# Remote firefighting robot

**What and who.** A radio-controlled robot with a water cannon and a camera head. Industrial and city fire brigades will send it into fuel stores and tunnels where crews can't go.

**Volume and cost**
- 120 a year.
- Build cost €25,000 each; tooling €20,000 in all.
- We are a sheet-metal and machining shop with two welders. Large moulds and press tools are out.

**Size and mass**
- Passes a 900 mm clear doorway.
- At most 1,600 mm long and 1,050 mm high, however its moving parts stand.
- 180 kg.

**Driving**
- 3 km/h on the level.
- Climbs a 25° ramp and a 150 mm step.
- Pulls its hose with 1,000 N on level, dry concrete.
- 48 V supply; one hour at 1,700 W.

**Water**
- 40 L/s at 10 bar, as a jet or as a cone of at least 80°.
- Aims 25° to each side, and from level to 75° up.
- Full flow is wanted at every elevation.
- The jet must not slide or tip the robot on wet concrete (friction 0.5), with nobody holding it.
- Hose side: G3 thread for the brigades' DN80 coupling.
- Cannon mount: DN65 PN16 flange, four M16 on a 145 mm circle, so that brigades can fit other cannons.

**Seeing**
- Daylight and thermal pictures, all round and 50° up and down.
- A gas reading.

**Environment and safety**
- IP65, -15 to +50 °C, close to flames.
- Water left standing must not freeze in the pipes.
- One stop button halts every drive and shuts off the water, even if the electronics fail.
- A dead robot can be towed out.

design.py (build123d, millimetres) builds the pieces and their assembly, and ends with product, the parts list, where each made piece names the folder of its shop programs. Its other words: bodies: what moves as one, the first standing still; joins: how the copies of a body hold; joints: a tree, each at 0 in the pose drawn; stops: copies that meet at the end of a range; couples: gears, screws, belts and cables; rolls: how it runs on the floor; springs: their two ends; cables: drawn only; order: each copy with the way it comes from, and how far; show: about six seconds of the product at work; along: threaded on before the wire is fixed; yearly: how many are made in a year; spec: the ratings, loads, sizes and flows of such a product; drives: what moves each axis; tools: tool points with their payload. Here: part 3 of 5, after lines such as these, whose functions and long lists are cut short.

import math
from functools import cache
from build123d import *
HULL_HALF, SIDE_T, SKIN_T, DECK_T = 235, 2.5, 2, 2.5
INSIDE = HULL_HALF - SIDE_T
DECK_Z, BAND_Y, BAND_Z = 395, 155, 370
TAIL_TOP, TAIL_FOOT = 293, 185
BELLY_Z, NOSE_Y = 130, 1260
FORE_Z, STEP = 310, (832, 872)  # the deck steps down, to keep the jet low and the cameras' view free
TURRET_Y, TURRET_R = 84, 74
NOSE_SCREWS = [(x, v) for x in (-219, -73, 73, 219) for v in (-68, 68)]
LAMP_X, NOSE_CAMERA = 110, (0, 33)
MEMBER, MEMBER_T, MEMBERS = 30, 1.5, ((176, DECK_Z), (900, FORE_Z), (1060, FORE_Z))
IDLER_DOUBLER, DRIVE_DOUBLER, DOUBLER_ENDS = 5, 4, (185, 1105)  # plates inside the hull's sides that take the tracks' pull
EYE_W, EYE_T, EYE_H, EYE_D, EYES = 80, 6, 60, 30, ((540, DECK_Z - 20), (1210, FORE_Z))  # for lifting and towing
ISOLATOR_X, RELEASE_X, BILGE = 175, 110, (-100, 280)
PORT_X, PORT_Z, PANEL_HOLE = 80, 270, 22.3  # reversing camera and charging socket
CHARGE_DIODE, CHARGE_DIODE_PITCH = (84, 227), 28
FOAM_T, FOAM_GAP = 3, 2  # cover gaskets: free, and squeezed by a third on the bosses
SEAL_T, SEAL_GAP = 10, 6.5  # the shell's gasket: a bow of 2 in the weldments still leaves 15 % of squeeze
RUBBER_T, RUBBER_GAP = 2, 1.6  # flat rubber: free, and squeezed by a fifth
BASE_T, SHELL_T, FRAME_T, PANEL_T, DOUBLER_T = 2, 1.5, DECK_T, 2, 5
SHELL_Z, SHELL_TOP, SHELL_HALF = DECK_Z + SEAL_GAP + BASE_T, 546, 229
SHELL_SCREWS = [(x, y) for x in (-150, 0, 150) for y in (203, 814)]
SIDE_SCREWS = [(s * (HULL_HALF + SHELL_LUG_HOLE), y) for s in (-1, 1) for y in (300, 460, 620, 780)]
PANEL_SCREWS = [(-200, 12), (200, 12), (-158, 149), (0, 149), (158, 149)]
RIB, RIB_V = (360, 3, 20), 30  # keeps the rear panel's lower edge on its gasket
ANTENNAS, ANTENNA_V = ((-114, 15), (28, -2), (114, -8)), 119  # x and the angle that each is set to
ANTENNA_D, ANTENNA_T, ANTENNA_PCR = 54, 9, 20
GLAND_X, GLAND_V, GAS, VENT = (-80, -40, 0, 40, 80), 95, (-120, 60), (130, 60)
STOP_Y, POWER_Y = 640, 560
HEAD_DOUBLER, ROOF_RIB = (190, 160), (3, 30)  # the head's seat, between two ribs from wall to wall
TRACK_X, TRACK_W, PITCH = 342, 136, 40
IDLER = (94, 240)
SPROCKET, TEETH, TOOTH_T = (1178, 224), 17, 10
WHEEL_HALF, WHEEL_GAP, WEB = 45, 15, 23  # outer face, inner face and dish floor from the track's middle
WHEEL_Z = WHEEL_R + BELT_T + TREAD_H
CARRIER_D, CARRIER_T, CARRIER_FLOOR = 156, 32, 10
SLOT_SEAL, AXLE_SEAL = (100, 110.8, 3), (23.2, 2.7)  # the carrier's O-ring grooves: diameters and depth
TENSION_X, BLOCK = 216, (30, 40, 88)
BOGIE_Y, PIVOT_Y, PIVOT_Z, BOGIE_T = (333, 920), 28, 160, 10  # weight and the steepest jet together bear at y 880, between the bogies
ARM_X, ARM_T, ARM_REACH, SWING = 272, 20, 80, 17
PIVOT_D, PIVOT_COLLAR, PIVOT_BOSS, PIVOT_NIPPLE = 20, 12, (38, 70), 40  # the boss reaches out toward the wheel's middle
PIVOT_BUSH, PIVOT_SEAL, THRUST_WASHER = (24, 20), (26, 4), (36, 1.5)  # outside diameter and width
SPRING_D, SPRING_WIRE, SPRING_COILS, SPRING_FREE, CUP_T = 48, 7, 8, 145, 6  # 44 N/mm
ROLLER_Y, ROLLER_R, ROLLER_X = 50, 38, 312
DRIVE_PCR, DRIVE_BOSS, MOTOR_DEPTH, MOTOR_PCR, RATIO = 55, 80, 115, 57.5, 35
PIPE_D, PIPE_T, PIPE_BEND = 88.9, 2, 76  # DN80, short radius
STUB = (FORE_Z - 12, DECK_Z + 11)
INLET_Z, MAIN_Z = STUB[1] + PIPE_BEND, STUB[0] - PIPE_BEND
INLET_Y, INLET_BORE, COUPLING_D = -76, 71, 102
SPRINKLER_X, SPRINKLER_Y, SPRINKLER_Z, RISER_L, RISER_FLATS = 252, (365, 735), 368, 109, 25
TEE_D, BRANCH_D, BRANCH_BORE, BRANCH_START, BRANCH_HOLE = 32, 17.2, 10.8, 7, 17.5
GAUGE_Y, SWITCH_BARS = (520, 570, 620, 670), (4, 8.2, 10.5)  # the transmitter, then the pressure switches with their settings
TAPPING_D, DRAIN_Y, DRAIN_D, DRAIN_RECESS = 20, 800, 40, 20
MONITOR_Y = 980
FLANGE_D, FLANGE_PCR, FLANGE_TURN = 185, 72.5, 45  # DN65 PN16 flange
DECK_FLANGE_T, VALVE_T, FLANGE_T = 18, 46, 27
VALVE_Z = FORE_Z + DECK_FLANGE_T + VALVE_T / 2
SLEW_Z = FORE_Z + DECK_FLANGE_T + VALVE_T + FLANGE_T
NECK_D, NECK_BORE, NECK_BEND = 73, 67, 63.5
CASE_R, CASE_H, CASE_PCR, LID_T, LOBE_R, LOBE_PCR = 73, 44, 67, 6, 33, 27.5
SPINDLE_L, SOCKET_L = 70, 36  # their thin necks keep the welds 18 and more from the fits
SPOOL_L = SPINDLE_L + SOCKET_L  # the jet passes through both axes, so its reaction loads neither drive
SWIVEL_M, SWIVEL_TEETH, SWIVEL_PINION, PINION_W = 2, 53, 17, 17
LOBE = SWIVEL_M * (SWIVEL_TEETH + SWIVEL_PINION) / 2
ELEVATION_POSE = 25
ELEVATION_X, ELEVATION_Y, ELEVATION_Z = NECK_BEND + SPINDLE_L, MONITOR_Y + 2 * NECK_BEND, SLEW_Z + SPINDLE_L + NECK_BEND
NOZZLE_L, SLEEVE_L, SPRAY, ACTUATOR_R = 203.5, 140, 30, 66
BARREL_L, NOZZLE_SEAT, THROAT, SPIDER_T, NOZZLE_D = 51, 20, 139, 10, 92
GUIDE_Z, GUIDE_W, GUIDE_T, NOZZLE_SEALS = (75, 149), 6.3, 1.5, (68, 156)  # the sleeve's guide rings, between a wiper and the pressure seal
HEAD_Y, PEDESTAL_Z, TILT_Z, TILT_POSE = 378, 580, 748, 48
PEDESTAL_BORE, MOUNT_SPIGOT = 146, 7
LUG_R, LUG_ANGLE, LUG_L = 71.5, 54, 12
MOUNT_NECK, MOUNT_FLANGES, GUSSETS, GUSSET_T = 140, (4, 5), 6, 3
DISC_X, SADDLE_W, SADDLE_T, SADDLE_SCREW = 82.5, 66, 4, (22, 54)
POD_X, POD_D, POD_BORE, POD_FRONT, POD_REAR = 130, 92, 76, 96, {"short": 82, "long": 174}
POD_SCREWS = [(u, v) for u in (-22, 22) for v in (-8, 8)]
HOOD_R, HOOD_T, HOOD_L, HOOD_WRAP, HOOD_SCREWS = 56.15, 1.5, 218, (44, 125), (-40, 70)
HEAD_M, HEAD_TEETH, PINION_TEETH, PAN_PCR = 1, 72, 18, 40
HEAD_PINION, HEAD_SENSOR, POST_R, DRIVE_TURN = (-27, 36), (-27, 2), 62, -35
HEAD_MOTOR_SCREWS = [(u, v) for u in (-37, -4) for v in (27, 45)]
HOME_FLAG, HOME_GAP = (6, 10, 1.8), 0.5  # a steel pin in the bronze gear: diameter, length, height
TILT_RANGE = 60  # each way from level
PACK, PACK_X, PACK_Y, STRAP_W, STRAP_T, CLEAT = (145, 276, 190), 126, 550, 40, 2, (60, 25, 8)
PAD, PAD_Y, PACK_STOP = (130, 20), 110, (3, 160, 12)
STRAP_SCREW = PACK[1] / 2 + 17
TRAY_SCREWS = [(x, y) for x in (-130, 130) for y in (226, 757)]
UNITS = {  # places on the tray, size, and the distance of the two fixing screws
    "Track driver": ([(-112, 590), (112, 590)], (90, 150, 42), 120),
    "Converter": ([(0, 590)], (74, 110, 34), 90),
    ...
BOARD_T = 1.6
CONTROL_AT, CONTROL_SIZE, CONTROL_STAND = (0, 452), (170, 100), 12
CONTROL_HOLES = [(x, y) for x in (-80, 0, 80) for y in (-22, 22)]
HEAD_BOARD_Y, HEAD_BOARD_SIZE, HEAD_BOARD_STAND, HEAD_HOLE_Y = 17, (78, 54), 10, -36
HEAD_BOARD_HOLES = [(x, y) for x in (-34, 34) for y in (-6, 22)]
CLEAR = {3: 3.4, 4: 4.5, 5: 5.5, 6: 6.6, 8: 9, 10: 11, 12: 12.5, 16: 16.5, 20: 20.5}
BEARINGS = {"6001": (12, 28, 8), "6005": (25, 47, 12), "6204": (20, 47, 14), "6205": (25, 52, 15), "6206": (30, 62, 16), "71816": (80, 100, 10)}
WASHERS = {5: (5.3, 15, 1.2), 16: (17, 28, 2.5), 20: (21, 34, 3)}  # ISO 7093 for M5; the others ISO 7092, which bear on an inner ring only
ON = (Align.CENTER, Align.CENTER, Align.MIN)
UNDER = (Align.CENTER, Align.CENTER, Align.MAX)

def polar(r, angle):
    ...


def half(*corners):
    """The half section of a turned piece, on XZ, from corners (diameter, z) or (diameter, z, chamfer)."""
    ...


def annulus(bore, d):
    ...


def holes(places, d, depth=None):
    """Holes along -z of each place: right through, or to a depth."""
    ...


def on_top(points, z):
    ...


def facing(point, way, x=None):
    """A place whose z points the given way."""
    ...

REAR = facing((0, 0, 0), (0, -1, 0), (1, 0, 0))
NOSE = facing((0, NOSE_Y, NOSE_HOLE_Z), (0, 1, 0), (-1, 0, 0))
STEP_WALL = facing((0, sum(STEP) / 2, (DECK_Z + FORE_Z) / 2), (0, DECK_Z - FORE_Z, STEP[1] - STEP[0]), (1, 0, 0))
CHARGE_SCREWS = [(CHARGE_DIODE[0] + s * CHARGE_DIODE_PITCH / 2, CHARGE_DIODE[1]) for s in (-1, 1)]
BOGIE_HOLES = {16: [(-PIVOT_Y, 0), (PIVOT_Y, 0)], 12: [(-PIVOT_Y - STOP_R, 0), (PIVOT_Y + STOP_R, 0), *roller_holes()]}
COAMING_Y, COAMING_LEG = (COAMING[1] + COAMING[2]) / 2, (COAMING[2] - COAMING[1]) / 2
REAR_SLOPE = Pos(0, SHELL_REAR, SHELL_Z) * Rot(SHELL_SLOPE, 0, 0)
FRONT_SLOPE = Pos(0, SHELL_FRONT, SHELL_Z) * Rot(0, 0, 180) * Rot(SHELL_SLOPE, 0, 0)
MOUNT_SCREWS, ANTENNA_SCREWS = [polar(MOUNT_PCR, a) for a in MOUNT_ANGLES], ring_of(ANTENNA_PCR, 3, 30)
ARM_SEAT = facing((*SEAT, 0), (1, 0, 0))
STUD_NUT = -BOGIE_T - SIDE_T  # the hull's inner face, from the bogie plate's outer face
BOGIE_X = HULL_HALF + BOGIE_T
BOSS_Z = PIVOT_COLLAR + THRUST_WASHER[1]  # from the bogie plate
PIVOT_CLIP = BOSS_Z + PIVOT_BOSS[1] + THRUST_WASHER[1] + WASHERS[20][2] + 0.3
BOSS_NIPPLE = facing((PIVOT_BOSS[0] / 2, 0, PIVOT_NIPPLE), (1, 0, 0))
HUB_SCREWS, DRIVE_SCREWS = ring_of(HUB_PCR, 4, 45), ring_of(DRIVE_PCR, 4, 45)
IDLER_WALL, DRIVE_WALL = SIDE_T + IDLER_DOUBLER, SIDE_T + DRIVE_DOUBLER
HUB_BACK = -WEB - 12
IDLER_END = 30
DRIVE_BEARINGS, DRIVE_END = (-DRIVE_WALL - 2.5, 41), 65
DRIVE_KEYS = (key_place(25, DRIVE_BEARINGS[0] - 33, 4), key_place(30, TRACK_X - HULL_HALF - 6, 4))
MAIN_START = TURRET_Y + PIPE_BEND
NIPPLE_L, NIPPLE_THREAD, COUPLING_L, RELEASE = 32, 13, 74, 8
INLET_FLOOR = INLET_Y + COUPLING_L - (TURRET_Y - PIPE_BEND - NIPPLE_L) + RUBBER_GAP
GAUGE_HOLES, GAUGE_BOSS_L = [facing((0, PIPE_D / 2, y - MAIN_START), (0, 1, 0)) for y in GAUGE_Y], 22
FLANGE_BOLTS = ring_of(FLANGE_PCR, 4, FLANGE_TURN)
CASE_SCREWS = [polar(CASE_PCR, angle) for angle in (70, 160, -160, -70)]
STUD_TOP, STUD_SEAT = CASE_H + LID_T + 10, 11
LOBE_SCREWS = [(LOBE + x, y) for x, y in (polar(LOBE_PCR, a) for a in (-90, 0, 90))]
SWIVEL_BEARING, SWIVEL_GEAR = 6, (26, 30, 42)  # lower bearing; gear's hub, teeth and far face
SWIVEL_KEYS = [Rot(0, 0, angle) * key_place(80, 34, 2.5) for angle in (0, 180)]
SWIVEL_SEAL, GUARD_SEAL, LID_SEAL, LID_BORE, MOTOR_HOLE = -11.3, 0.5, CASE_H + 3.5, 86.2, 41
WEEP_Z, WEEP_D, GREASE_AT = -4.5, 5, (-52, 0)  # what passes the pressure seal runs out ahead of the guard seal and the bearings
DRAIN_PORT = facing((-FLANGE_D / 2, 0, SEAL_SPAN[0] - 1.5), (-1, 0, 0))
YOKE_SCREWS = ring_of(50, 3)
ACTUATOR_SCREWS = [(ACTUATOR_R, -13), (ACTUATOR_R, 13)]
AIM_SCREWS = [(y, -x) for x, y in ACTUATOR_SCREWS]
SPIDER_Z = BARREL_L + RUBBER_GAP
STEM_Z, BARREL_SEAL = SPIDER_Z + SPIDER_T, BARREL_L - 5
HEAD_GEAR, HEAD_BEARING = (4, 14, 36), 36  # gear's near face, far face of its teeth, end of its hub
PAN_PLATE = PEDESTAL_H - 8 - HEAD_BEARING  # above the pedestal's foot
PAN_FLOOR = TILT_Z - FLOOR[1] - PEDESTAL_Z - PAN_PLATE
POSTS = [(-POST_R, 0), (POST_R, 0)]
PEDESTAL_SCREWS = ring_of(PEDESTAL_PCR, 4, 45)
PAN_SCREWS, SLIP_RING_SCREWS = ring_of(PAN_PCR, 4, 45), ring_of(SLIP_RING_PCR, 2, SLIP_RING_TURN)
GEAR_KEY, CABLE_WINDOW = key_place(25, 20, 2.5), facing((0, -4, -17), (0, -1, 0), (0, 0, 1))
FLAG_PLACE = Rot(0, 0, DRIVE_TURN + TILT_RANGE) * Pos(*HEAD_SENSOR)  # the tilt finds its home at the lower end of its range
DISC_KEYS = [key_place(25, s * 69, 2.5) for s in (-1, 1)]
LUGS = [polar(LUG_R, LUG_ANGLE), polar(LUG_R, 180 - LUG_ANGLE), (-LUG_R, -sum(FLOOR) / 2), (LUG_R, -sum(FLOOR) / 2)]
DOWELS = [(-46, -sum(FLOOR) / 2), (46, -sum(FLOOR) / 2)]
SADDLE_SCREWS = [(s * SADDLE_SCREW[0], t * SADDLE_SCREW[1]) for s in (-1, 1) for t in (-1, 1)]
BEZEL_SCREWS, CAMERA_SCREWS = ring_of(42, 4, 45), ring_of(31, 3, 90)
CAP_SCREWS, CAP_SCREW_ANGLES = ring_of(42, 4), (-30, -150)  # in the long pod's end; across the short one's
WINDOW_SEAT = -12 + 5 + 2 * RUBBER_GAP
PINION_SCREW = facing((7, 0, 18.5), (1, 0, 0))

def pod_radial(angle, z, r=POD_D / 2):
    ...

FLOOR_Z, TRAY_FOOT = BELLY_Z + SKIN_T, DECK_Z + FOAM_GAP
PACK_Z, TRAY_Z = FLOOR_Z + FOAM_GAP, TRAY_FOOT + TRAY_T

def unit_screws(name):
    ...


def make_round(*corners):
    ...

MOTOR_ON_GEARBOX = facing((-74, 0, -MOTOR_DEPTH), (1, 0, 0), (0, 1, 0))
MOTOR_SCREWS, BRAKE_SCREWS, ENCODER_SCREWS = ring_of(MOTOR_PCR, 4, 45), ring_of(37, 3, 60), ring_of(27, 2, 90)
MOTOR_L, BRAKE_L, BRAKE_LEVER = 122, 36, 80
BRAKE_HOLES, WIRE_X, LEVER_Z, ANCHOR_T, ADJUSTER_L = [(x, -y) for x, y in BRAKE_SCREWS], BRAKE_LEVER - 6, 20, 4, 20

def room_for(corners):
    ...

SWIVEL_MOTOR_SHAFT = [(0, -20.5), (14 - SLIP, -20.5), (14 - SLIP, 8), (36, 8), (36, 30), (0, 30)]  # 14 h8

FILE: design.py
def make_swivel_motor():
    with BuildPart() as motor:
        with BuildSketch():
            with Locations((6, 0)):
                RectangleRounded(64, 68, 10)
        extrude(amount=40)
        with Locations(facing((24, -28, 22), (0, -1, 0))):
            Cylinder(21, 72, align=ON)
        with Locations(facing((38, 14, 22), (1, 0, 0))):  # M12 socket
            Cylinder(7, 10, align=ON)
        Cylinder(20, 3, align=UNDER)
        revolve(half(*room_for(SWIVEL_MOTOR_SHAFT)), Axis.Z, mode=Mode.SUBTRACT)
        holes(on_top([(x - LOBE, y) for x, y in LOBE_SCREWS], 0), CLEAR[5])
    return motor.part


def make_swivel_motor_shaft():
    with BuildPart() as shaft:
        revolve(half(*SWIVEL_MOTOR_SHAFT), Axis.Z)
        with Locations((6.5, 0, -13)):  # its key
            Box(5, 5, 14)
    return shaft.part


def make_actuator_case():
    with BuildPart() as case:
        revolve(half((12.1, 0), (38, 0, 1), (38, -96, 3), (0, -96), (0, -46), (18.2, -46), (18.2, -12), (12.1, -12)), Axis.Z)
        holes(on_top([(0, y) for _, y in ACTUATOR_SCREWS], 0), 4, 10)
    return case.part


def make_actuator_rod():
    end = NOZZLE_L - SLEEVE_L - NOZZLE_SEAT
    return make_round((0, -46 + SPRAY), (18, -46 + SPRAY), (18, -12), (12, -12), (12, end), (6, end), (6, end - 14), (0, end - 14))


def make_valve_body():
    """Wafer butterfly valve with its spring-return actuator on -x, which stands open or shut and never throttles; the EPDM seat seals on both flanges."""
    with BuildPart() as valve:
        extrude(annulus(65, 108), VALVE_T / 2, both=True)
        with BuildSketch():  # centring lugs
            with PolarLocations(FLANGE_PCR - 9, 4, FLANGE_TURN):
                SlotCenterToCenter(18, 28)
            Circle(50, mode=Mode.SUBTRACT)
        extrude(amount=5, both=True)
        holes(on_top(FLANGE_BOLTS, 0), 17)
        with Locations(facing((-50, 0, 0), (-1, 0, 0))):
            Cylinder(14, 52, align=ON)
        with BuildSketch(Plane.YZ.offset(-102)):
            RectangleRounded(84, 68, 12)
        extrude(amount=-110)
        with Locations(facing((-60, 0, 0), (-1, 0, 0))):
            Cylinder(6.05, 212, mode=Mode.SUBTRACT)
    return valve.part


def make_valve_disc():
    with BuildPart() as disc:
        revolve(half((0, -4), (30, -4), (64.8, -0.8), (64.8, 0.8), (30, 4), (0, 4)), Axis.Z)
        with Locations(facing((-60, 0, 0), (-1, 0, 0))):
            Cylinder(6, 211.8)
    return disc.part


# ---- Electrics
PACK_POLES, ISOLATOR_STUDS = [(-45, -120), (45, -120)], [(-13, 0), (13, 0)]
DRIVER_STUDS, BLOCK_STUDS, CONTACTOR_STUDS = [(-22, -64), (22, -64)], [(0, -30), (0, 30)], [(0, -20), (0, 20)]


def make_battery_pack():
    with BuildPart() as pack:
        Box(*PACK, align=ON)
        fillet(pack.edges().filter_by(Axis.Z), 6)
        with Locations((0, 0, PACK[2])):  # the strap lies in this groove
            Box(STRAP_W + 1, PACK[1], 6, mode=Mode.SUBTRACT)
        fillet(pack.faces().filter_by(Axis.Z).sort_by(Axis.Z)[1].edges().filter_by(Axis.X), 2)
        with Locations(*on_top(PACK_POLES, PACK[2])):
            Cylinder(9, 10, align=ON)
    return pack.part


def make_unit(name, studs=(), fins=0):
    """A cased unit on the tray, screwed on from below, with its terminal studs on top."""
    w, l, h = UNITS[name][1]
    with BuildPart() as unit:
        with BuildSketch():
            RectangleRounded(w, l, 4)
        extrude(amount=h)
        if fins:
            with Locations((0, 14, h)):
                with GridLocations(w / (fins + 1), 0, fins, 1):
                    Box(w / (fins + 1) - 3, l - 28, 20, mode=Mode.SUBTRACT)
        if studs:
            with Locations(*on_top(studs, h)):
                Cylinder(6, 8, align=ON)
        holes([p * Rot(180, 0, 0) for p in on_top(unit_screws(name), 0)], 4, 9)
    return unit.part


def make_charge_diode():
    with BuildPart() as diode:
        Box(CHARGE_DIODE_PITCH + 12, 18, 20, align=UNDER)
        holes(on_top([(s * CHARGE_DIODE_PITCH / 2, 0) for s in (-1, 1)], 0), 4, 9)
    return diode.part


def make_camera(length):
    """Its flange, at z = 0, also holds the window."""
    with BuildPart() as camera:
        revolve(half((0, -3), (70, -3), (70, 0), (36, 0), (36, -1.5), (0, -1.5)), Axis.Z)
        with BuildSketch(Plane.XY.offset(-3)):
            RectangleRounded(40, 42, 5)
        extrude(amount=-length)
        holes(on_top(CAMERA_SCREWS, 0), CLEAR[3], 3)
    return camera.part


# ======================================================================== Places, bodies, joins and order of assembly

PLACES, BODIES, JOINS, JOINTS, COUPLES, STOPS, SPRINGS, DRIVES = {}, {"frame": []}, [], [], [], [], [], []
FLIP = Rot(180, 0, 0)
UP, DOWN, AHEAD, BACK = (0, 0, 1), (0, 0, -1), (0, 1, 0), (0, -1, 0)
SIDES, OUT_OF_HATCH = {-1: "left", 1: "right"}, (0, 0, 300)


def xyz(v):
    return [round(c, 4) for c in v]


def along(place, way=1):
    return xyz(Plane(place).z_dir * way)


def up(z):
    return Pos(0, 0, z)


def squeezed(free, gap):
    """Centres a soft piece, drawn at its free thickness, in the gap that starts at its place."""
    return up((gap - free) / 2)


FOAM_SEAT, RUBBER_SEAT = squeezed(FOAM_T, FOAM_GAP), squeezed(RUBBER_T, RUBBER_GAP)


def side_place(s, x, y, z):
    """On side s of the robot, with z outward and x forward."""
    return facing((s * x, y, z), (s, 0, 0), AHEAD)

class Bench:
    """A run of assembly steps. The copy comes in from its way: 1 or -1 along the place's own z, a direction, or a list of moves."""

    def __init__(self, body="frame"):
        self.body, self.steps = body, []

    def put(self, piece, place, body=None):
        PLACES.setdefault(piece, []).append(place)
        name = f"{piece}-{len(PLACES[piece])}"
        BODIES.setdefault(body or self.body, []).append(name)
        return name

    def step(self, copies, place, way, travel):
        if isinstance(way, list):
            come = {"path": [list(move) for move in way]}
        else:
            come = {"from": along(place, way) if way in (1, -1) else list(way), "travel": travel}
        self.steps.append({"put": copies, **(come if self.steps else {})})

    def fit(self, piece, place, way=1, travel=60, body=None, **joins):
        name = self.put(piece, place, body)
        self.step([name], place, way, travel)
        JOINS.extend([name, other, how] for how, others in joins.items() for other in ([others] if isinstance(others, str) else others))
        return name

    def fit_all(self, piece, places, way=1, travel=60, body=None, **joins):
        names = [self.put(piece, place, body) for place in places]
        self.step(names, places[0], way, travel)
        JOINS.extend([name, other, how] for how, other in joins.items() for name in names)
        return names

    def screws(self, piece, place, points, z=0, flip=False, body=None):
        places = [place * Pos(x, y, z) * (FLIP if flip else Pos()) for x, y in points]
        return self.fit_all(piece, places, 1, int(piece.rpartition("x")[2]) + 4, body)

    def unit(self, parts, way=1, travel=60):
        """The fixed and moving parts of one bought unit, as (piece, place, body)."""
        names = [self.put(*part) for part in parts]
        self.step(names, parts[0][1], way, travel)
        return names

    def bearing(self, size, place, way, inner_body, housing, outer_body=None):
        inner, outer = self.unit([(f"Bearing {size} inner ring", place, inner_body), (f"Bearing {size} outer ring", place, outer_body)], way)
        JOINS.append([outer, housing, "press"])
        return inner

    def mount(self, bench, name, place, way=1, travel=120):
        self.steps.append({"group": name, "steps": bench.steps})
        self.step(["@" + name], place, way, travel)


def joint(name, on, place, axis, kind="hinge", **more):
    JOINTS.append({"name": name, "type": kind, "on": on, "moves": name, "at": xyz(place.position), "axis": list(axis), **more})


DRAIN, GAUGES = Pos(0, DRAIN_Y, BELLY_Z), [Pos(0, y, MAIN_Z + PIPE_D / 2) for y in GAUGE_Y]


def sprinkler_foot(s, y):
    return Pos(s * SPRINKLER_X, y, SPRINKLER_Z) * Rot(0, 0, 90 - 90 * s)


def weld_hull(line):
    belly = line.fit("Belly plate", Pos())
    tail = line.fit("Tail plate", Pos(), BACK, weld=belly)
    nose = line.fit("Nose plate", Pos(), AHEAD, weld=belly)
    line.fit_all("Screw boss", [NOSE * p for p in on_top(NOSE_SCREWS, FOAM_GAP)], -1, 20, weld=nose)
    sides = []
    for s, x in ((-1, -HULL_HALF), (1, INSIDE)):
        wall = Bench()
        sides.append(wall.fit("Hull side", Plane.YZ.offset(x).location, weld=[belly, tail, nose]))
        for piece, t, walls in (("Idler doubler", IDLER_DOUBLER, [tail, belly]), ("Drive doubler", DRIVE_DOUBLER, [nose])):
            wall.fit(piece, Plane.YZ.offset(s * (INSIDE - t / 2) - t / 2).location, (-s, 0, 0), weld=[sides[-1], *walls])
        line.mount(wall, f"{SIDES[s]} side", None, (s, 0, 0))
    line.fit_all("Battery cleat", [Pos(s * PACK_X, PACK_Y + t * STRAP_SCREW, FLOOR_Z) for s in SIDES for t in (-1, 1)], UP, 300, weld=belly)
    beside = (PACK[0] + PACK_STOP[0]) / 2 + 0.5
    line.fit_all("Pack stop", [Pos(s * PACK_X + t * beside, PACK_Y, FLOOR_Z) for s in SIDES for t in (-1, 1)], UP, 300, weld=belly)
    turret = line.fit("Turret wall", Pos(0, TURRET_Y, TAIL_TOP), UP, 120, weld=tail)

    pipe = Bench()
    main = pipe.fit("Main pipe", facing((0, MAIN_START, MAIN_Z), AHEAD, (-1, 0, 0)))
    pipe.fit_all("Sprinkler tee", [Pos(0, y, SPRINKLER_Z) for y in SPRINKLER_Y], weld=main)
    pipe.fit_all("Gauge boss", GAUGES, weld=main)
    pipe.fit("Drain boss", DRAIN, -1, weld=[main, belly])
    rear = pipe.fit("Pipe elbow", facing((0, TURRET_Y, STUB[0]), DOWN, AHEAD), BACK, weld=main)
    front = pipe.fit("Pipe elbow", facing((0, MONITOR_Y, STUB[0]), DOWN, BACK), AHEAD, weld=main)
    top = Bench()
    deck = top.fit("Deck", Pos(), weld=[*sides, tail, nose, turret])
    top.fit_all("Screw boss", on_top(TRAY_SCREWS, DECK_Z + FOAM_GAP), -1, 20, weld=deck)
    rim = top.fit("Coaming", Pos(0, COAMING_Y, DECK_Z), weld=deck)
    top.fit("Coaming", Pos(0, COAMING_Y, DECK_Z) * Rot(0, 0, 180), weld=[deck, rim])
    top.fit_all("Shell boss", on_top(SHELL_SCREWS, DECK_Z + SEAL_GAP), -1, 20, weld=deck)
    for y, z in MEMBERS:
        top.fit("Cross member", Pos(0, y, z - DECK_T - MEMBER / 2), DOWN, weld=[deck, *sides])
    stub = top.fit("Inlet stub", Pos(0, TURRET_Y, STUB[0]), weld=[deck, rear])  # stainless to steel with 309L filler
    top.fit("Deck flange", facing((0, MONITOR_Y, FORE_Z), UP, BACK), weld=[deck, front])
    top.mount(pipe, "main pipe", None, DOWN)
    elbow = top.fit("Pipe elbow", facing((0, TURRET_Y, STUB[1]), UP, BACK), weld=stub)
    top.fit("Inlet nipple", facing((0, TURRET_Y - PIPE_BEND, INLET_Z), BACK), weld=elbow)
    line.mount(top, "deck", None, UP, 300)
    for s, side in zip(SIDES, sides):
        for k, y in enumerate(SPRINKLER_Y, 1):  # welded into the tee, and to the hull's side before the elbow is screwed in
            arm = Bench()
            branch = arm.fit("Sprinkler branch", side_place(s, BRANCH_START, y, SPRINKLER_Z), weld=f"Sprinkler tee-{k}")
            arm.fit("Bulkhead socket", side_place(s, HULL_HALF, y, SPRINKLER_Z), 1, 20, weld=[branch, side])
            line.mount(arm, f"{SIDES[s]} branch {k}", None, (s, 0, 0), 260)
        for (y, z), x, seat in zip(EYES, (HULL_HALF + EYE_T / 2, HULL_HALF - EYE_T / 2), ([side], [side, deck])):
            line.fit("Lifting eye", Plane.YZ.offset(s * x - EYE_T / 2).location * Pos(y, z), UP, weld=seat)
        lugs = [Pos(s * HULL_HALF, y, DECK_Z + SEAL_GAP) * Rot(0, 0, 90 - 90 * s) for x, y in SIDE_SCREWS if s * x > 0]
        line.fit_all("Shell lug", lugs, (s, 0, 0), weld=side)  # each is set off the welded deck beside it by a gauge block


def hub_with_rims(bench, place, middle):
    bench.fit("Wheel rim", place * FLIP, -1, 80)
    parts = bench.fit(middle, place * up(-TOOTH_T / 2)), bench.fit("Wheel rim", place)
    bench.screws("Cap screw M8x60", place, HUB_SCREWS, WEB)
    return parts


def motor_place(s):
    """Terminal box and brake lever lie toward the hull's side."""
    return side_place(s, HULL_HALF - DRIVE_WALL, *SPROCKET) * MOTOR_ON_GEARBOX * Rot(0, 0, 90)


def brake_place(s):
    return motor_place(s) * up(-MOTOR_L) * FLIP


def fit_drive(line, s):
    name, rotor = f"{SIDES[s]} sprocket", f"{SIDES[s]} rotor"
    box, wall, middle = (side_place(s, x, *SPROCKET) for x in (HULL_HALF - DRIVE_WALL, HULL_HALF, TRACK_X))
    motor, brake = motor_place(s), brake_place(s)
    anchor, drive = brake * up(BRAKE_L + ANCHOR_T), Bench()
    _, output, pinion = drive.unit([("Gearbox case", box), ("Gearbox output", box, name), ("Gearbox input", motor, rotor)])
    stator, shaft = drive.unit([("Track motor", motor), ("Track motor rotor", motor, rotor)], -1)
    drive.screws("Cap screw M6x20", motor, MOTOR_SCREWS, -10, flip=True)
    drive.fit("Motor brake", brake)
    drive.fit("Brake anchor", brake * up(BRAKE_L))
    drive.screws("Cap screw M5x50", anchor, BRAKE_HOLES)
    drive.fit("Motor encoder", anchor)
    drive.screws("Cap screw M3x12", anchor, ENCODER_SCREWS, 2)
    adjuster = Bench()
    adjuster.fit("Cable adjuster", anchor * Pos(WIRE_X, 0))
    adjuster.fit("Thin nut M6", anchor * Pos(WIRE_X, 0), -1, 12)
    drive.mount(adjuster, f"{SIDES[s]} adjuster", anchor, 1, 12)
    drive.fit("Cable nipple", brake * Pos(WIRE_X, 0, LEVER_Z - 2) * FLIP, 1, 12)
    line.mount(drive, f"{SIDES[s]} drive", None, [(-16 * s, 0, 0), (0, 400, 0)])

    support = Bench()
    housing = support.fit("Drive housing", wall)
    rings = [support.bearing("6206", wall * up(z), way, name, housing) for z, way in zip(DRIVE_BEARINGS, (-1, 1))]
    support.fit("Drive shaft", wall, 1, 140, name, press=rings)
    support.fit("Circlip 30", wall * up(DRIVE_BEARINGS[0] - 0.1) * FLIP, 1, 70, name)
    support.fit("Shaft seal 38", wall * up(DRIVE_END - 7.5), 1, 80, press=housing)
    for key in DRIVE_KEYS:
        support.fit("Key 8x7x40", wall * key, 1, 12, name)
    line.mount(support, f"{SIDES[s]} drive shaft", wall)
    line.screws("Cap screw M8x30", wall, DRIVE_SCREWS, 10)

    wheel = Bench(name)
    wheel.fit("Sprocket hub", middle)
    teeth, _ = hub_with_rims(wheel, middle, "Sprocket wheel")
    line.mount(wheel, name, middle)
    line.fit("End washer", middle * up(WEB), body=name)
    line.screws("Hex bolt M12x25", middle, [(0, 0)], WEB + 3, body=name)
    joint(name, "frame", middle, (-1, 0, 0))
    joint(rotor, "frame", motor, AHEAD)
    COUPLES.append({"follows": rotor, "drive": name, "ratio": RATIO * s, "between": [pinion, output], "unit": True})
    # 850 W at 3000 rpm is 2.7 N m; through 35:1 at 90 % it gives 85 N m and 3.5 km/h
    DRIVES.append({"joint": name, "by": [stator, shaft], "rated": 85, "peak": 190, "speed": 514, "brake": True})
    return teeth


def fit_idler(line, s):
    name = f"{SIDES[s]} idler"
    wall, middle = side_place(s, HULL_HALF, *IDLER), side_place(s, TRACK_X, *IDLER)
    block, cup = wall * up(-IDLER_WALL), REAR * Pos(s * TENSION_X, IDLER[1])
    line.fit("Tension block", block * Rot(0, 0, 180), [(-40 * s, 0, 0), (0, 230, 0), OUT_OF_HATCH])
    carrier, axle = Bench(), Bench()
    carrier.fit("Idler carrier", wall)
    carrier.fit("O-ring 100x4", wall * up(SLOT_SEAL[2] / 2), -1, 20)  # greased, so that it slides with the carrier
    line.mount(carrier, f"{name} carrier", wall)
    axle.fit("Idler axle", wall * up(CARRIER_FLOOR))
    axle.fit("O-ring 20x2", wall * up(CARRIER_FLOOR - AXLE_SEAL[1] / 2), -1)
    line.mount(axle, f"{name} axle", wall)
    line.fit("Tension cup", cup, glue="Tail plate-1")  # bedded in polyurethane sealant
    line.fit("Bonded seal", cup * up(-8), 1, 20)
    line.screws("Hex bolt M10x50", cup, [(0, 0)], -6.5)  # draws the track tight; the axle then locks the setting
    wheel, w = Bench(name), BEARINGS["6205"][2]
    hub = wheel.fit("Idler hub", middle)
    wheel.bearing("6205", middle * up(HUB_BACK), -1, "frame", hub)
    wheel.fit("Idler spacer", middle * up(HUB_BACK + w), 1, 60, "frame")
    wheel.bearing("6205", middle * up(IDLER_END - w), 1, "frame", hub)
    _, rim = hub_with_rims(wheel, middle, "Idler ring")
    line.mount(wheel, name, middle)
    line.fit("Washer M20", middle * up(IDLER_END))
    line.fit("Lock nut M20", middle * up(IDLER_END + WASHERS[20][2]))
    joint(name, "frame", middle, (-1, 0, 0))
    return name, rim


def fit_bogie(line, s, k):
    """Returns the joints and copies of its wheels that the track turns."""
    y, tag = BOGIE_Y[k], f"{SIDES[s]} {('rear', 'front')[k]}"
    face = lambda u, v: side_place(s, BOGIE_X, y + u, PIVOT_Z + v)
    upper = BOGIE_HOLES[12][2:]
    line.fit("Bogie plate", Plane.YZ.offset(HULL_HALF if s > 0 else -BOGIE_X).location * Pos(y, PIVOT_Z), (s, 0, 0))
    line.fit_all("Pivot pin", [face(*p) for p in BOGIE_HOLES[16]])
    stops = line.fit_all("Stop pin", [face(*p) for p in BOGIE_HOLES[12][:2]])
    line.fit("Roller axle", face(*upper[k]))
    line.fit("Hex bolt M12x30", face(*upper[1 - k]))
    for d, points, rise in ((16, BOGIE_HOLES[16], 40), (12, BOGIE_HOLES[12][:2], 40), (12, upper, -40)):  # they pass under the cross member
        line.fit_all(f"Lock nut M{d}", [face(*p) * up(STUD_NUT) * FLIP for p in points], [(-34 * s, 0, 0), (0, 0, rise), (0, PACK_Y - y, 0), OUT_OF_HATCH])
    pins = [face(*p) for p in BOGIE_HOLES[16]]
    line.fit_all("Thrust washer", [pin * up(PIVOT_COLLAR) for pin in pins], 1, 90)
    buffers = [line.fit("Stop buffer", face(*p) * up(ARM_X - ARM_T / 2 - 1 - BOGIE_X), glue=pin) for p, pin in zip(BOGIE_HOLES[12], stops)]

    pair, arms, seats, wheels = Bench(), [], [], []
    for n, d in enumerate((1, -1)):  # the second arm is the first one turned round
        name = f"{SIDES[s]} arm {2 * k + n + 1}"
        place = facing((s * ARM_X, y - d * PIVOT_Y, PIVOT_Z), (d, 0, 0), (0, d, 0))
        hub = side_place(s, ARM_X + ARM_T / 2, y - d * (PIVOT_Y + ARM_REACH), WHEEL_Z)
        bench = Bench(name) if n else pair
        bench.body = name
        arm = bench.fit("Swing arm", place)
        inner = facing((s * (BOGIE_X + BOSS_Z), y - d * PIVOT_Y, PIVOT_Z), (s, 0, 0), UP)
        boss = bench.fit("Pivot boss", inner, -1, 80, weld=arm)
        for end in (inner * FLIP, inner * up(PIVOT_BOSS[1])):
            bench.fit("Pivot bush", end * up(-PIVOT_SEAL[1] - PIVOT_BUSH[1]), press=boss)
            bench.fit("Pivot seal", end * up(-PIVOT_SEAL[1]), press=boss)
        bench.fit("Grease nipple", inner * BOSS_NIPPLE, 1, 10)
        bench.fit("Spring cup", place * ARM_SEAT)
        bench.screws("Cap screw M8x20", place * ARM_SEAT, [(0, 0)], CUP_T)
        bench.fit("Wheel axle", hub)
        bench.fit("Lock nut M16", hub * up(-ARM_T) * FLIP)
        seats.append([name, xyz((place * ARM_SEAT * up(CUP_T)).position)])
        if n:
            pair.mount(bench, name, None, AHEAD)
        else:
            spring = pair.fit("Bogie spring", place * ARM_SEAT * up(CUP_T))
        joint(name, "frame", place, (-d, 0, 0), range=[0, SWING])
        STOPS.extend({"joint": name, "at": at, "between": [arm, buffers[n]]} for at in (0, SWING))
        arms.append((name, hub))
    SPRINGS.append({"copy": spring, "from": seats[0], "to": seats[1]})
    line.mount(pair, f"{tag} arms", None, (s, 0, 0))
    backing = PIVOT_CLIP - WASHERS[20][2]
    for piece, z in (("Thrust washer", backing - THRUST_WASHER[1]), ("Washer M20", backing), ("Circlip 20", PIVOT_CLIP)):
        line.fit_all(piece, [pin * up(z) for pin in pins], 1, 20)

    for arm, hub in arms:
        name, middle, w = arm.replace("arm", "wheel"), hub * up(TRACK_X - ARM_X - ARM_T / 2), BEARINGS["6204"][2]
        bench = Bench(name)
        wheel = bench.fit("Road wheel", middle)
        tyres = [bench.fit("Tyre", middle * turn * up(WHEEL_GAP + 0.5), glue=wheel) for turn in (FLIP, Pos())]
        bench.bearing("6204", middle * up(-WEB), -1, arm, wheel)
        bench.fit("Wheel spacer", middle * up(w - WEB), 1, 60, arm)
        bench.bearing("6204", middle * up(WEB - w), 1, arm, wheel)
        line.mount(bench, name, middle)
        line.fit("Washer M16", middle * up(WEB), body=arm)
        line.fit("Lock nut M16", middle * up(WEB + WASHERS[16][2]), body=arm)
        joint(name, arm, middle, (-1, 0, 0))
        wheels.append((name, tyres[1]))

    name, middle = f"{tag} roller", face(*upper[k]) * up(ROLLER_X - BOGIE_X)
    bench = Bench(name)
    roller = bench.fit("Return roller", middle)
    for z, way in ((-14, -1), (6, 1)):
        bench.bearing("6001", middle * up(z), way, "frame", roller)
    line.mount(bench, name, middle)
    line.fit("Circlip 12", middle * up(14.1), 1, 20)
    joint(name, "frame", middle, (-1, 0, 0))
    return wheels + [(name, roller)]


def fit_running_gear(line):
    for s in SIDES:
        turned = [*fit_bogie(line, s, 0), *fit_bogie(line, s, 1), fit_idler(line, s)]  # their nuts go on while the hull is empty
        teeth = fit_drive(line, s)
        track = line.put("Track", Plane.YZ.offset(s * TRACK_X).location)
        line.steps.append({"put": [track], "in_place": "wound"})  # endless: laid over the wheels with the idler slack and the outer rims off
        COUPLES.extend({"follows": name, "drive": f"{SIDES[s]} sprocket", "between": [copy, teeth], "belt": track} for name, copy in turned)


def fit_panel_unit(bench, piece, place, wall, way=1):
    bench.fit(piece, place)
    bench.fit("Panel nut", place * up(-wall) * FLIP, way, 45)


def fit_plumbing(line):
    for s, foot in ((s, sprinkler_foot(s, y)) for s in SIDES for y in SPRINKLER_Y):
        line.fit("Sprinkler elbow", foot, (s, 0, 0), 30)
        line.fit("Sprinkler riser", foot * up(23))
        line.fit("Spray tip", foot * up(23 + RISER_L))
    line.fit("Pressure transmitter", GAUGES[0] * up(GAUGE_BOSS_L), 1, 160)
    line.fit_all("Pressure switch", [boss * up(GAUGE_BOSS_L) for boss in GAUGES[1:]], 1, 160)
    line.fit("Drain valve", DRAIN * up(DRAIN_RECESS) * FLIP, 1, 40)
    line.fit("Bilge drain", Pos(*BILGE, BELLY_Z) * FLIP, 1, 20)
    line.fit("Gland nut", Pos(*BILGE, FLOOR_Z), 1, 300)
    inlet, coupling = facing((0, INLET_Y + COUPLING_L, INLET_Z), BACK), Bench()
    body, ring = coupling.unit([("Inlet coupling", inlet), ("Release ring", inlet, "release")])
    coupling.fit("Inlet gasket", inlet * up(INLET_FLOOR - RUBBER_GAP) * RUBBER_SEAT, -1)
    line.mount(coupling, "inlet", inlet)
    joint("release", "frame", inlet, BACK, "slide", range=[0, RELEASE], holds_by="hand")
    STOPS.extend({"joint": "release", "at": at, "between": [ring, body]} for at in (0, RELEASE))


ISOLATOR, BRAKE_RELEASE = STEP_WALL * Pos(ISOLATOR_X, 0, -DECK_T), STEP_WALL * Pos(RELEASE_X, 0)


def fit_electrics(line):
    for piece, s in (("Reversing camera", -1), ("Charging socket", 1)):
        fit_panel_unit(line, piece, REAR * Pos(s * PORT_X, PORT_Z), SKIN_T, [(0, 300, 0), OUT_OF_HATCH])
    line.fit("Charge diode", REAR * Pos(*CHARGE_DIODE, -SKIN_T), [(0, 300, 0), OUT_OF_HATCH])
    line.screws("Red screw M4x8", REAR, CHARGE_SCREWS)
    from_hatch = [along(STEP_WALL, -44), (0, -180, -30), (0, 0, 330)]
    line.fit("Battery isolator", ISOLATOR, from_hatch)
    line.fit("Panel nut", ISOLATOR * up(DECK_T), 1, 45)
    fit_panel_unit(line, "Brake release", BRAKE_RELEASE, DECK_T, from_hatch)
    for s in SIDES:
        pack = Pos(s * PACK_X, PACK_Y, FLOOR_Z)
        line.fit_all("Battery pad", [pack * Pos(0, y) * FOAM_SEAT for y in (-PAD_Y, PAD_Y)], 1, 300, glue="Belly plate-1")
        line.fit("Battery pack", pack * up(FOAM_GAP), 1, 300)
        line.fit("Battery strap", pack, 1, 300)
        line.screws("Button screw M6x8", pack, [(0, -STRAP_SCREW), (0, STRAP_SCREW)], CLEAT[2] + STRAP_T)
    tray, board = Bench(), Pos(*CONTROL_AT, TRAY_FOOT)
    plate = tray.fit("Equipment tray", up(TRAY_FOOT))
    tray.fit_all("Standoff M3x12", [board * p for p in on_top(CONTROL_HOLES, 0)], -1, 20, press=plate)  # self-clinching
    for name, (places, _, _) in UNITS.items():
        tray.fit_all(name, on_top(places, TRAY_Z))
    tray.screws("Button screw M4x10", up(TRAY_FOOT), [(x + u, y + v) for name, unit in UNITS.items() for x, y in unit[0] for u, v in unit_screws(name)], flip=True)
    tray.fit("Control board", board * up(CONTROL_STAND))
    tray.screws("Button screw M3x6", board, CONTROL_HOLES, CONTROL_STAND + BOARD_T)
    line.mount(tray, "tray", None, UP)
    line.screws("Button screw M5x10", up(TRAY_Z), TRAY_SCREWS)
    cover = Bench()
    cover.fit("Nose cover", NOSE * up(FOAM_GAP))
    for s in SIDES:
        fit_panel_unit(cover, "Lamp", NOSE * Pos(s * LAMP_X, 0, FOAM_GAP + PANEL_T), PANEL_T)
    fit_panel_unit(cover, "Nose camera", NOSE * Pos(*NOSE_CAMERA, FOAM_GAP + PANEL_T), PANEL_T)
    line.fit("Nose gasket", NOSE * FOAM_SEAT)
    line.mount(cover, "nose cover", NOSE)
    line.screws("Button screw M5x10", NOSE, NOSE_SCREWS, FOAM_GAP + PANEL_T)


FLAG_Z = HEAD_GEAR[0] - HOME_FLAG[2]


def fit_head_gear(bench, name, place, way):
    wheel = Bench(name)
    gear = wheel.fit("Head gear", place)
    wheel.fit("Home flag", place * FLAG_PLACE * up(FLAG_Z), -1, 20, press=gear)
    bench.mount(wheel, f"{name} gear", place, way, 90)
    return gear


def head_drive(name, on, plate, gear_turn):
    """The motor plate with its gearmotor, pinion and home sensor; the gear stands turned so far against the plate."""
    bearing = math.degrees(math.atan2(*HEAD_PINION[::-1]))
    turn = bearing + 180 + 180 / PINION_TEETH - (gear_turn - bearing) * HEAD_TEETH / PINION_TEETH
    spindle, bench = plate * Pos(*HEAD_PINION) * Rot(0, 0, turn), Bench(on)
    bench.fit("Motor plate", plate)
    motor = bench.unit([("Head gearmotor", plate), ("Head gearmotor shaft", spindle, f"{name} pinion")], -1)
    bench.screws("Button screw M3x8", plate, HEAD_MOTOR_SCREWS)
    pinion = bench.fit("Head pinion", spindle, body=f"{name} pinion")
    bench.fit("Set screw M4x4", spindle * PINION_SCREW * up(-0.5), 1, 10, f"{name} pinion")
    bench.fit("Head home sensor", plate * Pos(*HEAD_SENSOR, FLAG_Z - HOME_GAP) * FLIP)
    bench.fit("Sensor nut M5", plate * Pos(*HEAD_SENSOR, -3) * FLIP, 1, 30)
    joint(f"{name} pinion", on, spindle, along(plate))
    # 2.5 N m at 7 rpm from the worm gearmotor, through 72:18
    DRIVES.append({"joint": name, "by": motor, "rated": 9.5, "peak": 16, "speed": 10, "brake": True})  # the worm locks itself
    return bench, pinion


def pod_place(s):
    return facing((s * POD_X, HEAD_Y, TILT_Z), (0, *polar(1, TILT_POSE)), (-1, 0, 0))


def fit_pod(head, s, kind, tube, cap, camera):
    disc = TILT_PLACE * (Pos() if s > 0 else FLIP) * up(DISC_X)
    place = pod_place(s)
    front, rear, pod, lens = place * up(POD_FRONT), place * up(-POD_REAR[kind]), Bench("tilt"), Bench("tilt")
    housing = pod.fit(tube, place)
    pod.fit("Pod saddle", disc, -1)
    pod.fit("Cable bush", disc, -1, 20, glue=housing)
    pod.screws("Countersunk screw M4x10", disc, POD_SCREWS, flip=True)
    lens.fit("Pod bezel", front)
    lens.fit("O-ring 71x2.5", front * up(-6.5), -1)
    for piece, seat in (("Window gasket", up(WINDOW_SEAT - RUBBER_GAP) * RUBBER_SEAT), ("Camera window" if s > 0 else "Thermal window", up(RUBBER_GAP - 12)),
                        ("Window gasket", up(-12) * RUBBER_SEAT), (camera, up(-12))):
        lens.fit(piece, front * seat, -1)
    lens.screws("Cap screw M3x8", front, CAMERA_SCREWS, -15, flip=True)
    pod.mount(lens, camera.lower(), front, 1, 170)
    pod.screws("Cap screw M3x12", front, BEZEL_SCREWS, 6)
    back = Bench("tilt")
    back.fit(cap, rear)
    back.fit("O-ring 71x2.5", rear * up(12))
    pod.mount(back, cap.lower(), rear, -1)
    if kind == "long":
        pod.screws("Countersunk screw M3x10", rear, CAP_SCREWS, -5, flip=True)
    else:
        for angle in CAP_SCREW_ANGLES:
            pod.fit("Set screw M4x8", rear * pod_radial(angle, 5, POD_D / 2 - 0.05), 1, 12)
    head.mount(pod, tube.lower(), disc)
    head.screws("Grey screw M5x14", disc, SADDLE_SCREWS, SADDLE_T, body="tilt")
    posts = [place * pod_radial(90, z) for z in HOOD_SCREWS]
    head.fit_all("Hood spacer", posts, body="tilt")
    head.fit("Hood", place * up(sum(HOOD_SCREWS) / 2) * Rot(0, 90 + 90 * s, 0), tuple(along(posts[0])), 90, "tilt")
    head.fit_all("Button screw M3x20", [p * up(HOOD_R + HOOD_T - POD_D / 2) for p in posts], 1, 24, "tilt")


BARREL_PLACE = facing((0, HEAD_Y, TILT_Z), (1, 0, 0), AHEAD)
TILT_PLACE = BARREL_PLACE * Rot(0, 0, TILT_POSE)
TILT_PLATE = BARREL_PLACE * Rot(0, 0, DRIVE_TURN)
PAN_PLACE = Pos(0, HEAD_Y, PEDESTAL_Z + PAN_PLATE)


def build_head():
    left, w = facing((0, HEAD_Y, TILT_Z), (-1, 0, 0), BACK), BEARINGS["6005"][2]
    barrel, other, shaft = Bench("pan"), Bench("pan"), Bench("tilt")
    for bench, piece, place in ((barrel, "Right barrel half", BARREL_PLACE), (other, "Left barrel half", left)):
        casting = bench.fit(piece, place)
        bench.bearing("6005", place * up(HEAD_BEARING), -1, "tilt", casting)
        bench.fit("Shaft seal 32", place * up(HEAD_BEARING + w + 2), press=casting)
    barrel.fit_all("Dowel 4x14", [BARREL_PLACE * p for p in on_top(DOWELS, -6)], -1, press="Right barrel half-1")
    shaft.fit("Tilt shaft", TILT_PLACE)
    shaft.fit("Key 6x4x14", TILT_PLACE * GEAR_KEY, 1, 10)
    gear = fit_head_gear(shaft, "tilt", TILT_PLACE, 1)
    barrel.mount(shaft, "tilt shaft", BARREL_PLACE, -1)
    drive, pinion = head_drive("tilt", "pan", TILT_PLATE, TILT_POSE - DRIVE_TURN)
    COUPLES.append({"follows": "tilt pinion", "drive": "tilt", "ratio": -HEAD_TEETH / PINION_TEETH, "between": [pinion, gear]})
    barrel.mount(drive, "tilt drive", BARREL_PLACE, -1)
    barrel.screws("Cap screw M4x10", TILT_PLATE, POSTS, -3, flip=True)
    barrel.mount(other, "left half", left)
    barrel.screws("Cap screw M4x25", left, LUGS, LUG_L)
    for turn in (Pos(), FLIP):
        barrel.fit("Key 6x4x14", TILT_PLACE * turn * DISC_KEYS[1], 1, 6, "tilt")
        barrel.fit("Tilt disc", TILT_PLACE * turn, body="tilt")
        barrel.fit("Circlip 25", TILT_PLACE * turn * up(DISC_X - 2.95), 1, 20, "tilt")
    spindle = barrel.fit("Pan shaft", PAN_PLACE, -1)
    barrel.screws("Cap screw M5x16", PAN_PLACE, PAN_SCREWS, PAN_FLOOR - 6, flip=True)

    head, foot = Bench(), Pos(0, HEAD_Y, PEDESTAL_Z)
    pedestal = head.fit("Pedestal", foot)
    head.bearing("6005", PAN_PLACE * up(HEAD_BEARING), -1, "pan", pedestal)
    head.fit("Pan spacer", PAN_PLACE * up(HEAD_BEARING + w), body="pan")
    head.bearing("6005", PAN_PLACE * up(HEAD_BEARING + w + 4), 1, "pan", pedestal)
    head.fit("Shaft seal 32", PAN_PLACE * up(HEAD_BEARING + 2 * w + 4), press=pedestal)
    head.mount(barrel, "barrel", foot)
    head.fit("Key 6x4x14", PAN_PLACE * GEAR_KEY, 1, 10, "pan")
    gear = fit_head_gear(head, "pan", PAN_PLACE, -1)
    head.fit("Circlip 25", PAN_PLACE * up(HEAD_GEAR[0] - 0.05) * FLIP, 1, 40, "pan")
    head.fit_all("Hex spacer", [PAN_PLACE * p for p in on_top(POSTS, 0)], -1, 80)
    drive, pinion = head_drive("pan", "frame", PAN_PLACE, 0)
    COUPLES.append({"follows": "pan pinion", "drive": "pan", "ratio": -HEAD_TEETH / PINION_TEETH, "between": [pinion, gear]})
    head.mount(drive, "pan drive", foot, -1)
    head.screws("Cap screw M4x10", PAN_PLACE, POSTS, -3, flip=True)
    _, rotor = head.unit([("Slip ring", PAN_PLACE), ("Slip ring rotor", PAN_PLACE, "pan")], -1)
    JOINS.append([rotor, spindle, "glue"])
    head.screws("Button screw M3x6", PAN_PLACE, SLIP_RING_SCREWS, -5.5, flip=True)
    joint("pan", "frame", PAN_PLACE, UP, range=[-175, 175])  # with the slip ring it may run on without harm
    joint("tilt", "pan", BARREL_PLACE, (1, 0, 0), range=[-TILT_RANGE - TILT_POSE, TILT_RANGE - TILT_POSE])
    fit_pod(head, 1, "long", "Camera pod", "Camera cap", "Zoom camera")
    fit_pod(head, -1, "short", "Thermal pod", "Thermal cap", "Thermal imager")
    return head

def fit_shell(line):
    shell, roof, front = Bench(), Pos(0, HEAD_Y, SHELL_TOP), FRONT_SLOPE * up(SHELL_T)
    base = shell.fit("Shell base", up(SHELL_Z - BASE_T))
    skin = shell.fit("Shell", Pos(), weld=base)
    frame = Bench()
    rim = frame.fit("Rear frame", REAR_SLOPE, weld=[base, skin])
    frame.fit_all("Screw boss", [REAR_SLOPE * p for p in on_top(PANEL_SCREWS, FRAME_T + FOAM_GAP)], -1, 20, weld=rim)
    shell.mount(frame, "rear frame", REAR_SLOPE)
    shell.fit("Shell front", FRONT_SLOPE, weld=[base, skin])
    doubler = shell.fit("Head doubler", roof * up(-SHELL_T - DOUBLER_T), -1, 160, weld=skin)
    for s in (-1, 1):
        shell.fit("Roof rib", roof * facing((0, s * HEAD_DOUBLER[1] / 2, -SHELL_T), (0, s, 0), (-s, 0, 0)), DOWN, 160, weld=[skin, doubler])
    board = roof * Pos(0, HEAD_BOARD_Y, -SHELL_T)
    shell.fit_all("Standoff M3x10", [board * p for p in on_top(HEAD_BOARD_HOLES, 0)], -1, 20, press=skin)  # self-clinching
    shell.fit("Head board", board * up(HEAD_BOARD_STAND))
    shell.screws("Button screw M3x6", board, HEAD_BOARD_HOLES, HEAD_BOARD_STAND + BOARD_T)
    stand = Bench()
    mount = stand.fit("Head mount", roof)
    for k in range(GUSSETS):
        angle = 360 * k / GUSSETS
        stand.fit("Mount gusset", roof * Rot(0, 0, angle) * Pos(MOUNT_NECK / 2, 0, MOUNT_FLANGES[0]) * Rot(90, 0, 0), (*xyz(polar(1, angle)), 0), 30, weld=mount)
    shell.mount(stand, "head mount", roof)
    for x, y in MOUNT_SCREWS:
        shell.fit("Cap screw M5x12", roof * Pos(x, y, 4), [(0, 0, 14), xyz((x, y, 0))])
    shell.fit("O-ring 141x2.5", Pos(0, HEAD_Y, PEDESTAL_Z + MOUNT_SPIGOT / 2), 1, 20)
    for piece, y in (("Stop button", STOP_Y), ("Power button", POWER_Y)):
        fit_panel_unit(shell, piece, Pos(0, y, SHELL_TOP), SHELL_T)
    fit_panel_unit(shell, "Gas detector", front * Pos(*GAS), SHELL_T)
    shell.fit_all("Cable gland", [front * Pos(x, GLAND_V) for x in GLAND_X])
    shell.fit("Breather", front * Pos(*VENT))
    shell.fit_all("Gland nut", [FRONT_SLOPE * Pos(*p) * FLIP for p in (*((x, GLAND_V) for x in GLAND_X), VENT)], 1, 20)
    line.fit("Shell gasket", up(DECK_Z) * squeezed(SEAL_T, SEAL_GAP), glue="Deck-1")  # self-adhesive
    line.mount(shell, "shell", None, UP, 200)
    line.screws("Button screw M5x10", up(SHELL_Z), SHELL_SCREWS + SIDE_SCREWS)
    line.mount(build_head(), "head", None, UP, 200)
    for x, y in PEDESTAL_SCREWS:
        line.fit("Hex bolt M5x12", Pos(x, HEAD_Y + y, PEDESTAL_Z - 5) * FLIP, [(0, 0, -13), xyz((x, y, 0))])

    panel, face = Bench(), REAR_SLOPE * up(FRAME_T + FOAM_GAP + PANEL_T)
    sheet = panel.fit("Rear panel", face * up(-PANEL_T))
    panel.fit("Panel rib", face * Pos(0, RIB_V, -PANEL_T), -1, weld=sheet)
    for x, lean in ANTENNAS:
        base = face * Pos(x, ANTENNA_V)
        panel.fit_all("Clinch nut M4", [base * p * FLIP for p in on_top(ANTENNA_SCREWS, -PANEL_T)], 1, 10, press=sheet)  # self-clinching
        panel.fit("Antenna base", base)
        panel.screws("Cap screw M4x10", base, ANTENNA_SCREWS, ANTENNA_T - 4)
        panel.fit("Data antenna" if x < 0 else "Video antenna", base * up(ANTENNA_T) * Rot(0, 0, lean))
    line.fit("Panel gasket", REAR_SLOPE * up(FRAME_T) * FOAM_SEAT, 1, 10)
    line.mount(panel, "rear panel", face, [along(face, 24), (0, 0, 40)])
    line.screws("Button screw M5x10", face, PANEL_SCREWS[:2])
    line.fit_all("Washer M5", [face * p for p in on_top(PANEL_SCREWS[2:], 0)], 1, 10)
    line.screws("Button screw M5x10", face, PANEL_SCREWS[2:], WASHERS[5][2])


def fit_swivel(bench, name, on, place, turn, wheel):
    """Lid, gear and case go over the welded spindle from its nose; the spindle stands turned so far in the case. Returns the gear."""
    spindle = place * Rot(0, 0, turn)
    bench.fit("O-ring 81x2.5", place * up(LID_SEAL), -1, 80, name)
    bench.fit("Swivel lid", place * up(CASE_H), -1, 80, on)
    for key in SWIVEL_KEYS:
        bench.fit("Key 6x4x14", spindle * key, 1, 10, name)
    gear = bench.fit(wheel, spindle, -1, 70, name)
    case = Bench(on)
    housing = case.fit("Swivel case", place)
    for z in (SWIVEL_BEARING + 10, SWIVEL_BEARING):  # back to back, against the jet's moment and the water's thrust
        case.bearing("71816", place * up(z), -1, name, housing)
    bench.mount(case, f"{name} case", place, -1)
    bench.fit("Spindle nut", spindle, -1, 30, name)
    bench.fit("O-ring 87x2.5", place * up(GUARD_SEAL), -1, 30, name)
    bench.fit("O-ring 71x2.5", place * up(SWIVEL_SEAL), -1, 20, name)
    return gear


def drive_swivel(line, name, on, place, turn, gear, span):
    line.fit_all("Lock nut M6", [place * p for p in on_top(CASE_SCREWS, CASE_H + LID_T)], 1, 12, on)
    line.fit("Grease nipple", place * Pos(*GREASE_AT, CASE_H + LID_T), 1, 10, on)
    seat, ratio = place * Pos(LOBE, 0, CASE_H + LID_T), -SWIVEL_TEETH / SWIVEL_PINION
    spindle, bench = seat * Rot(0, 0, 180 + 180 / SWIVEL_PINION + turn * ratio), Bench(on)
    motor = bench.unit([("Swivel gearmotor", seat), ("Swivel gearmotor shaft", spindle, f"{name} pinion")])
    pinion = bench.fit("Swivel pinion", spindle * up(SWIVEL_MOTOR_SHAFT[0][1]), -1, 20, f"{name} pinion", glue=motor[1])  # slid over its key, with retaining compound
    line.mount(bench, f"{name} drive", place, 1, 30)
    line.screws("Cap screw M5x55", place, LOBE_SCREWS, CASE_H + LID_T + 40, body=on)
    axis = UP if on == "frame" else (1, 0, 0)
    joint(f"{name} pinion", on, spindle, axis)
    joint(name, on, place, axis, range=span)
    COUPLES.append({"follows": f"{name} pinion", "drive": name, "ratio": ratio, "between": [pinion, gear]})
    # 20 N m at 4.3 rpm from the worm gearmotor, through 53:17; its shaft makes less than one turn, so its encoder needs no homing
    DRIVES.append({"joint": name, "by": motor, "rated": 60, "peak": 120, "speed": 8, "brake": True})  # the worm locks itself


SLEW_PLACE = facing((0, MONITOR_Y, SLEW_Z), UP, BACK)
SPOOL_PLACE = facing((NECK_BEND, MONITOR_Y, ELEVATION_Z), (1, 0, 0), BACK)
ELEVATION_PLACE = facing((ELEVATION_X, ELEVATION_Y, ELEVATION_Z), (-1, 0, 0), DOWN)
GUN_PLACE = Pos(0, ELEVATION_Y, ELEVATION_Z) * Rot(ELEVATION_POSE, 0, 0)
NOZZLE_PLACE = GUN_PLACE * facing((0, NECK_BEND, 0), AHEAD, (-1, 0, 0))
AIM_SWITCH = NOZZLE_PLACE * Pos(0, -ACTUATOR_R, NOZZLE_SEAT - 5)


def fit_monitor(line):
    wafer = Pos(0, MONITOR_Y, VALVE_Z)
    valve = line.unit([("Valve body", wafer), ("Valve disc", wafer, "valve")])
    line.fit("Monitor flange", SLEW_PLACE)
    line.screws("Cap screw M16x90", SLEW_PLACE, FLANGE_BOLTS)
    line.fit("Monitor drain", SLEW_PLACE * DRAIN_PORT, 1, 20)
    joint("valve", "frame", wafer, (1, 0, 0), range=[0, 90])
    DRIVES.append({"joint": "valve", "by": valve, "rated": 30, "peak": 40, "speed": 15, "brake": False})  # as it opens; its spring takes it back to 50 degrees in 0.4 s, and shuts it in 4 s more, against water hammer

    neck = Bench("slew")  # the loop lies level, under the cameras' line of sight; its crown stands a little above the shell's roof
    spindle = neck.fit("Swivel spindle", SLEW_PLACE)
    last = neck.fit("Neck elbow", facing((0, MONITOR_Y, SLEW_Z + SPINDLE_L), UP, (1, 0, 0)), weld=spindle)
    last = neck.fit("Neck spool", SPOOL_PLACE, weld=last)
    last = neck.fit("Return bend", SPOOL_PLACE * up(SPOOL_L) * Rot(0, 0, 180), weld=last)
    neck.fit("Swivel socket", ELEVATION_PLACE, weld=last)
    gear = fit_swivel(neck, "slew", "frame", SLEW_PLACE, 0, "Slew gear")
    line.screws("Stud M6x70", SLEW_PLACE, CASE_SCREWS, STUD_TOP)
    line.mount(neck, "gooseneck", SLEW_PLACE)
    drive_swivel(line, "slew", "frame", SLEW_PLACE, 0, gear, [-30, 30])

    gun, place = Bench("elevation"), NOZZLE_PLACE
    spindle = gun.fit("Swivel spindle", ELEVATION_PLACE * Rot(0, 0, -ELEVATION_POSE))
    last = gun.fit("Neck elbow", GUN_PLACE * facing((NECK_BEND, 0, 0), (-1, 0, 0), AHEAD), weld=spindle)
    gun.fit("Monitor barrel", place, weld=last)
    gear = fit_swivel(gun, "elevation", "slew", ELEVATION_PLACE, -ELEVATION_POSE, "Swivel gear")
    line.screws("Stud M6x70", ELEVATION_PLACE, CASE_SCREWS, STUD_TOP, body="slew")
    line.mount(gun, "barrel and swivel", ELEVATION_PLACE)
    drive_swivel(line, "elevation", "slew", ELEVATION_PLACE, -ELEVATION_POSE, gear, [-ELEVATION_POSE, 85 - ELEVATION_POSE])

    push, ram = Bench("elevation"), place * Pos(ACTUATOR_R, 0, NOZZLE_SEAT - 5)
    push.fit("Actuator plate", place * up(NOZZLE_SEAT - 5))
    actuator = push.unit([("Spray actuator", ram), ("Spray actuator rod", ram, "spray")], -1, 80)
    push.fit("Aim switch", AIM_SWITCH, -1)
    push.screws("Cap screw M4x12", place, ACTUATOR_SCREWS + AIM_SCREWS, NOZZLE_SEAT)
    line.mount(push, "actuator", place, 1, 140)
    line.fit("O-ring 71x2.5", place * up(BARREL_SEAL), 1, 20, "elevation")
    stem, body = Bench("elevation"), Bench("elevation")
    stem.fit("Nozzle spider", place * up(SPIDER_Z))
    stem.fit("Baffle stem", place * up(STEM_Z))
    stem.screws("Cap screw M8x25", place, [(0, 0)], SPIDER_Z, flip=True)
    body.fit("Nozzle body", place)
    for piece, heights in (("Guide ring", GUIDE_Z), ("O-ring 87x2.5", NOZZLE_SEALS)):
        for z, way in zip(heights, (-1, 1)):
            body.fit(piece, place * up(z), way, 70)
    body.mount(stem, "stem", place, -1, 140)
    body.fit("Nozzle gasket", place * up(BARREL_L) * RUBBER_SEAT, -1)
    body.fit("Baffle", place * up(THROAT))
    body.screws("Cap screw M8x30", place, [(0, 0)], THROAT + 18)
    line.mount(body, "nozzle", place)
    sleeve, back = Bench("spray"), place * up(NOZZLE_L - SLEEVE_L)
    sleeve.fit("Spray sleeve", back)
    sleeve.fit("Sleeve yoke", back * up(-5), -1)
    sleeve.screws("Cap screw M4x12", back, YOKE_SCREWS, -5, flip=True)
    line.mount(sleeve, "sleeve", place)
    line.screws("Cap screw M6x16", back, [(ACTUATOR_R, 0)], body="spray")
    joint("spray", "elevation", back, along(place, -1), "slide", range=[0, SPRAY])
    STOPS.extend({"joint": "spray", "at": at, "between": actuator[::-1]} for at in (0, SPRAY))
    DRIVES.append({"joint": "spray", "by": actuator, "rated": 300, "peak": 450, "speed": 8, "brake": True})  # its lead screw locks itself


LINE = Bench()
for stage in (weld_hull, fit_running_gear, fit_plumbing, fit_electrics, fit_shell, fit_monitor):
    stage(LINE)


# ======================================================================== Cables

CABLES = []


def cable(d, *way, finish="black rubber"):
    """A cable through corner points, rounded to three diameters; a body's name among them carries the points after it."""
    bodies, points, body = [], [], "frame"
    for item in way:
        if isinstance(item, str):
            body = item
        else:
            bodies.append(body)
            points.append(Vector(item))
    runs = [b - a for a, b in zip(points, points[1:])]
    through = [(bodies[0], points[0], runs[0])]
    for body, p, before, after in zip(bodies[1:], points[1:], runs, runs[1:]):
        cut = max(3.3 * d * math.tan(math.radians(before.get_angle(after)) / 2), d)
        through += [(body, p - before.normalized() * cut, before), (body, p + after.normalized() * cut, after)]
    through.append((bodies[-1], points[-1], runs[-1]))
    CABLES.append({"d": d, "finish": finish, "through": [[body, xyz(p), xyz(run.normalized())] for body, p, run in through]})


def seen(place, *points):
    return [(place * Pos(*p)).position for p in points]


def lifted(point, z):
    return Vector(*tuple(point)[:2], z)


def jumper(d, start, z, end, finish="black rubber"):
    cable(d, start, lifted(start, z), lifted(end, z), end, finish=finish)


def on_unit(name, x, y, z=None, k=0):
    """A point on a unit of the tray: on its top, unless z is given from its foot."""
    places, size, _ = UNITS[name]
    return Vector(places[k][0] + x, places[k][1] + y, TRAY_Z + (size[2] if z is None else z))


def stud(name, at, k=0):
    return on_unit(name, *at, k=k) + Vector(0, 0, 8)
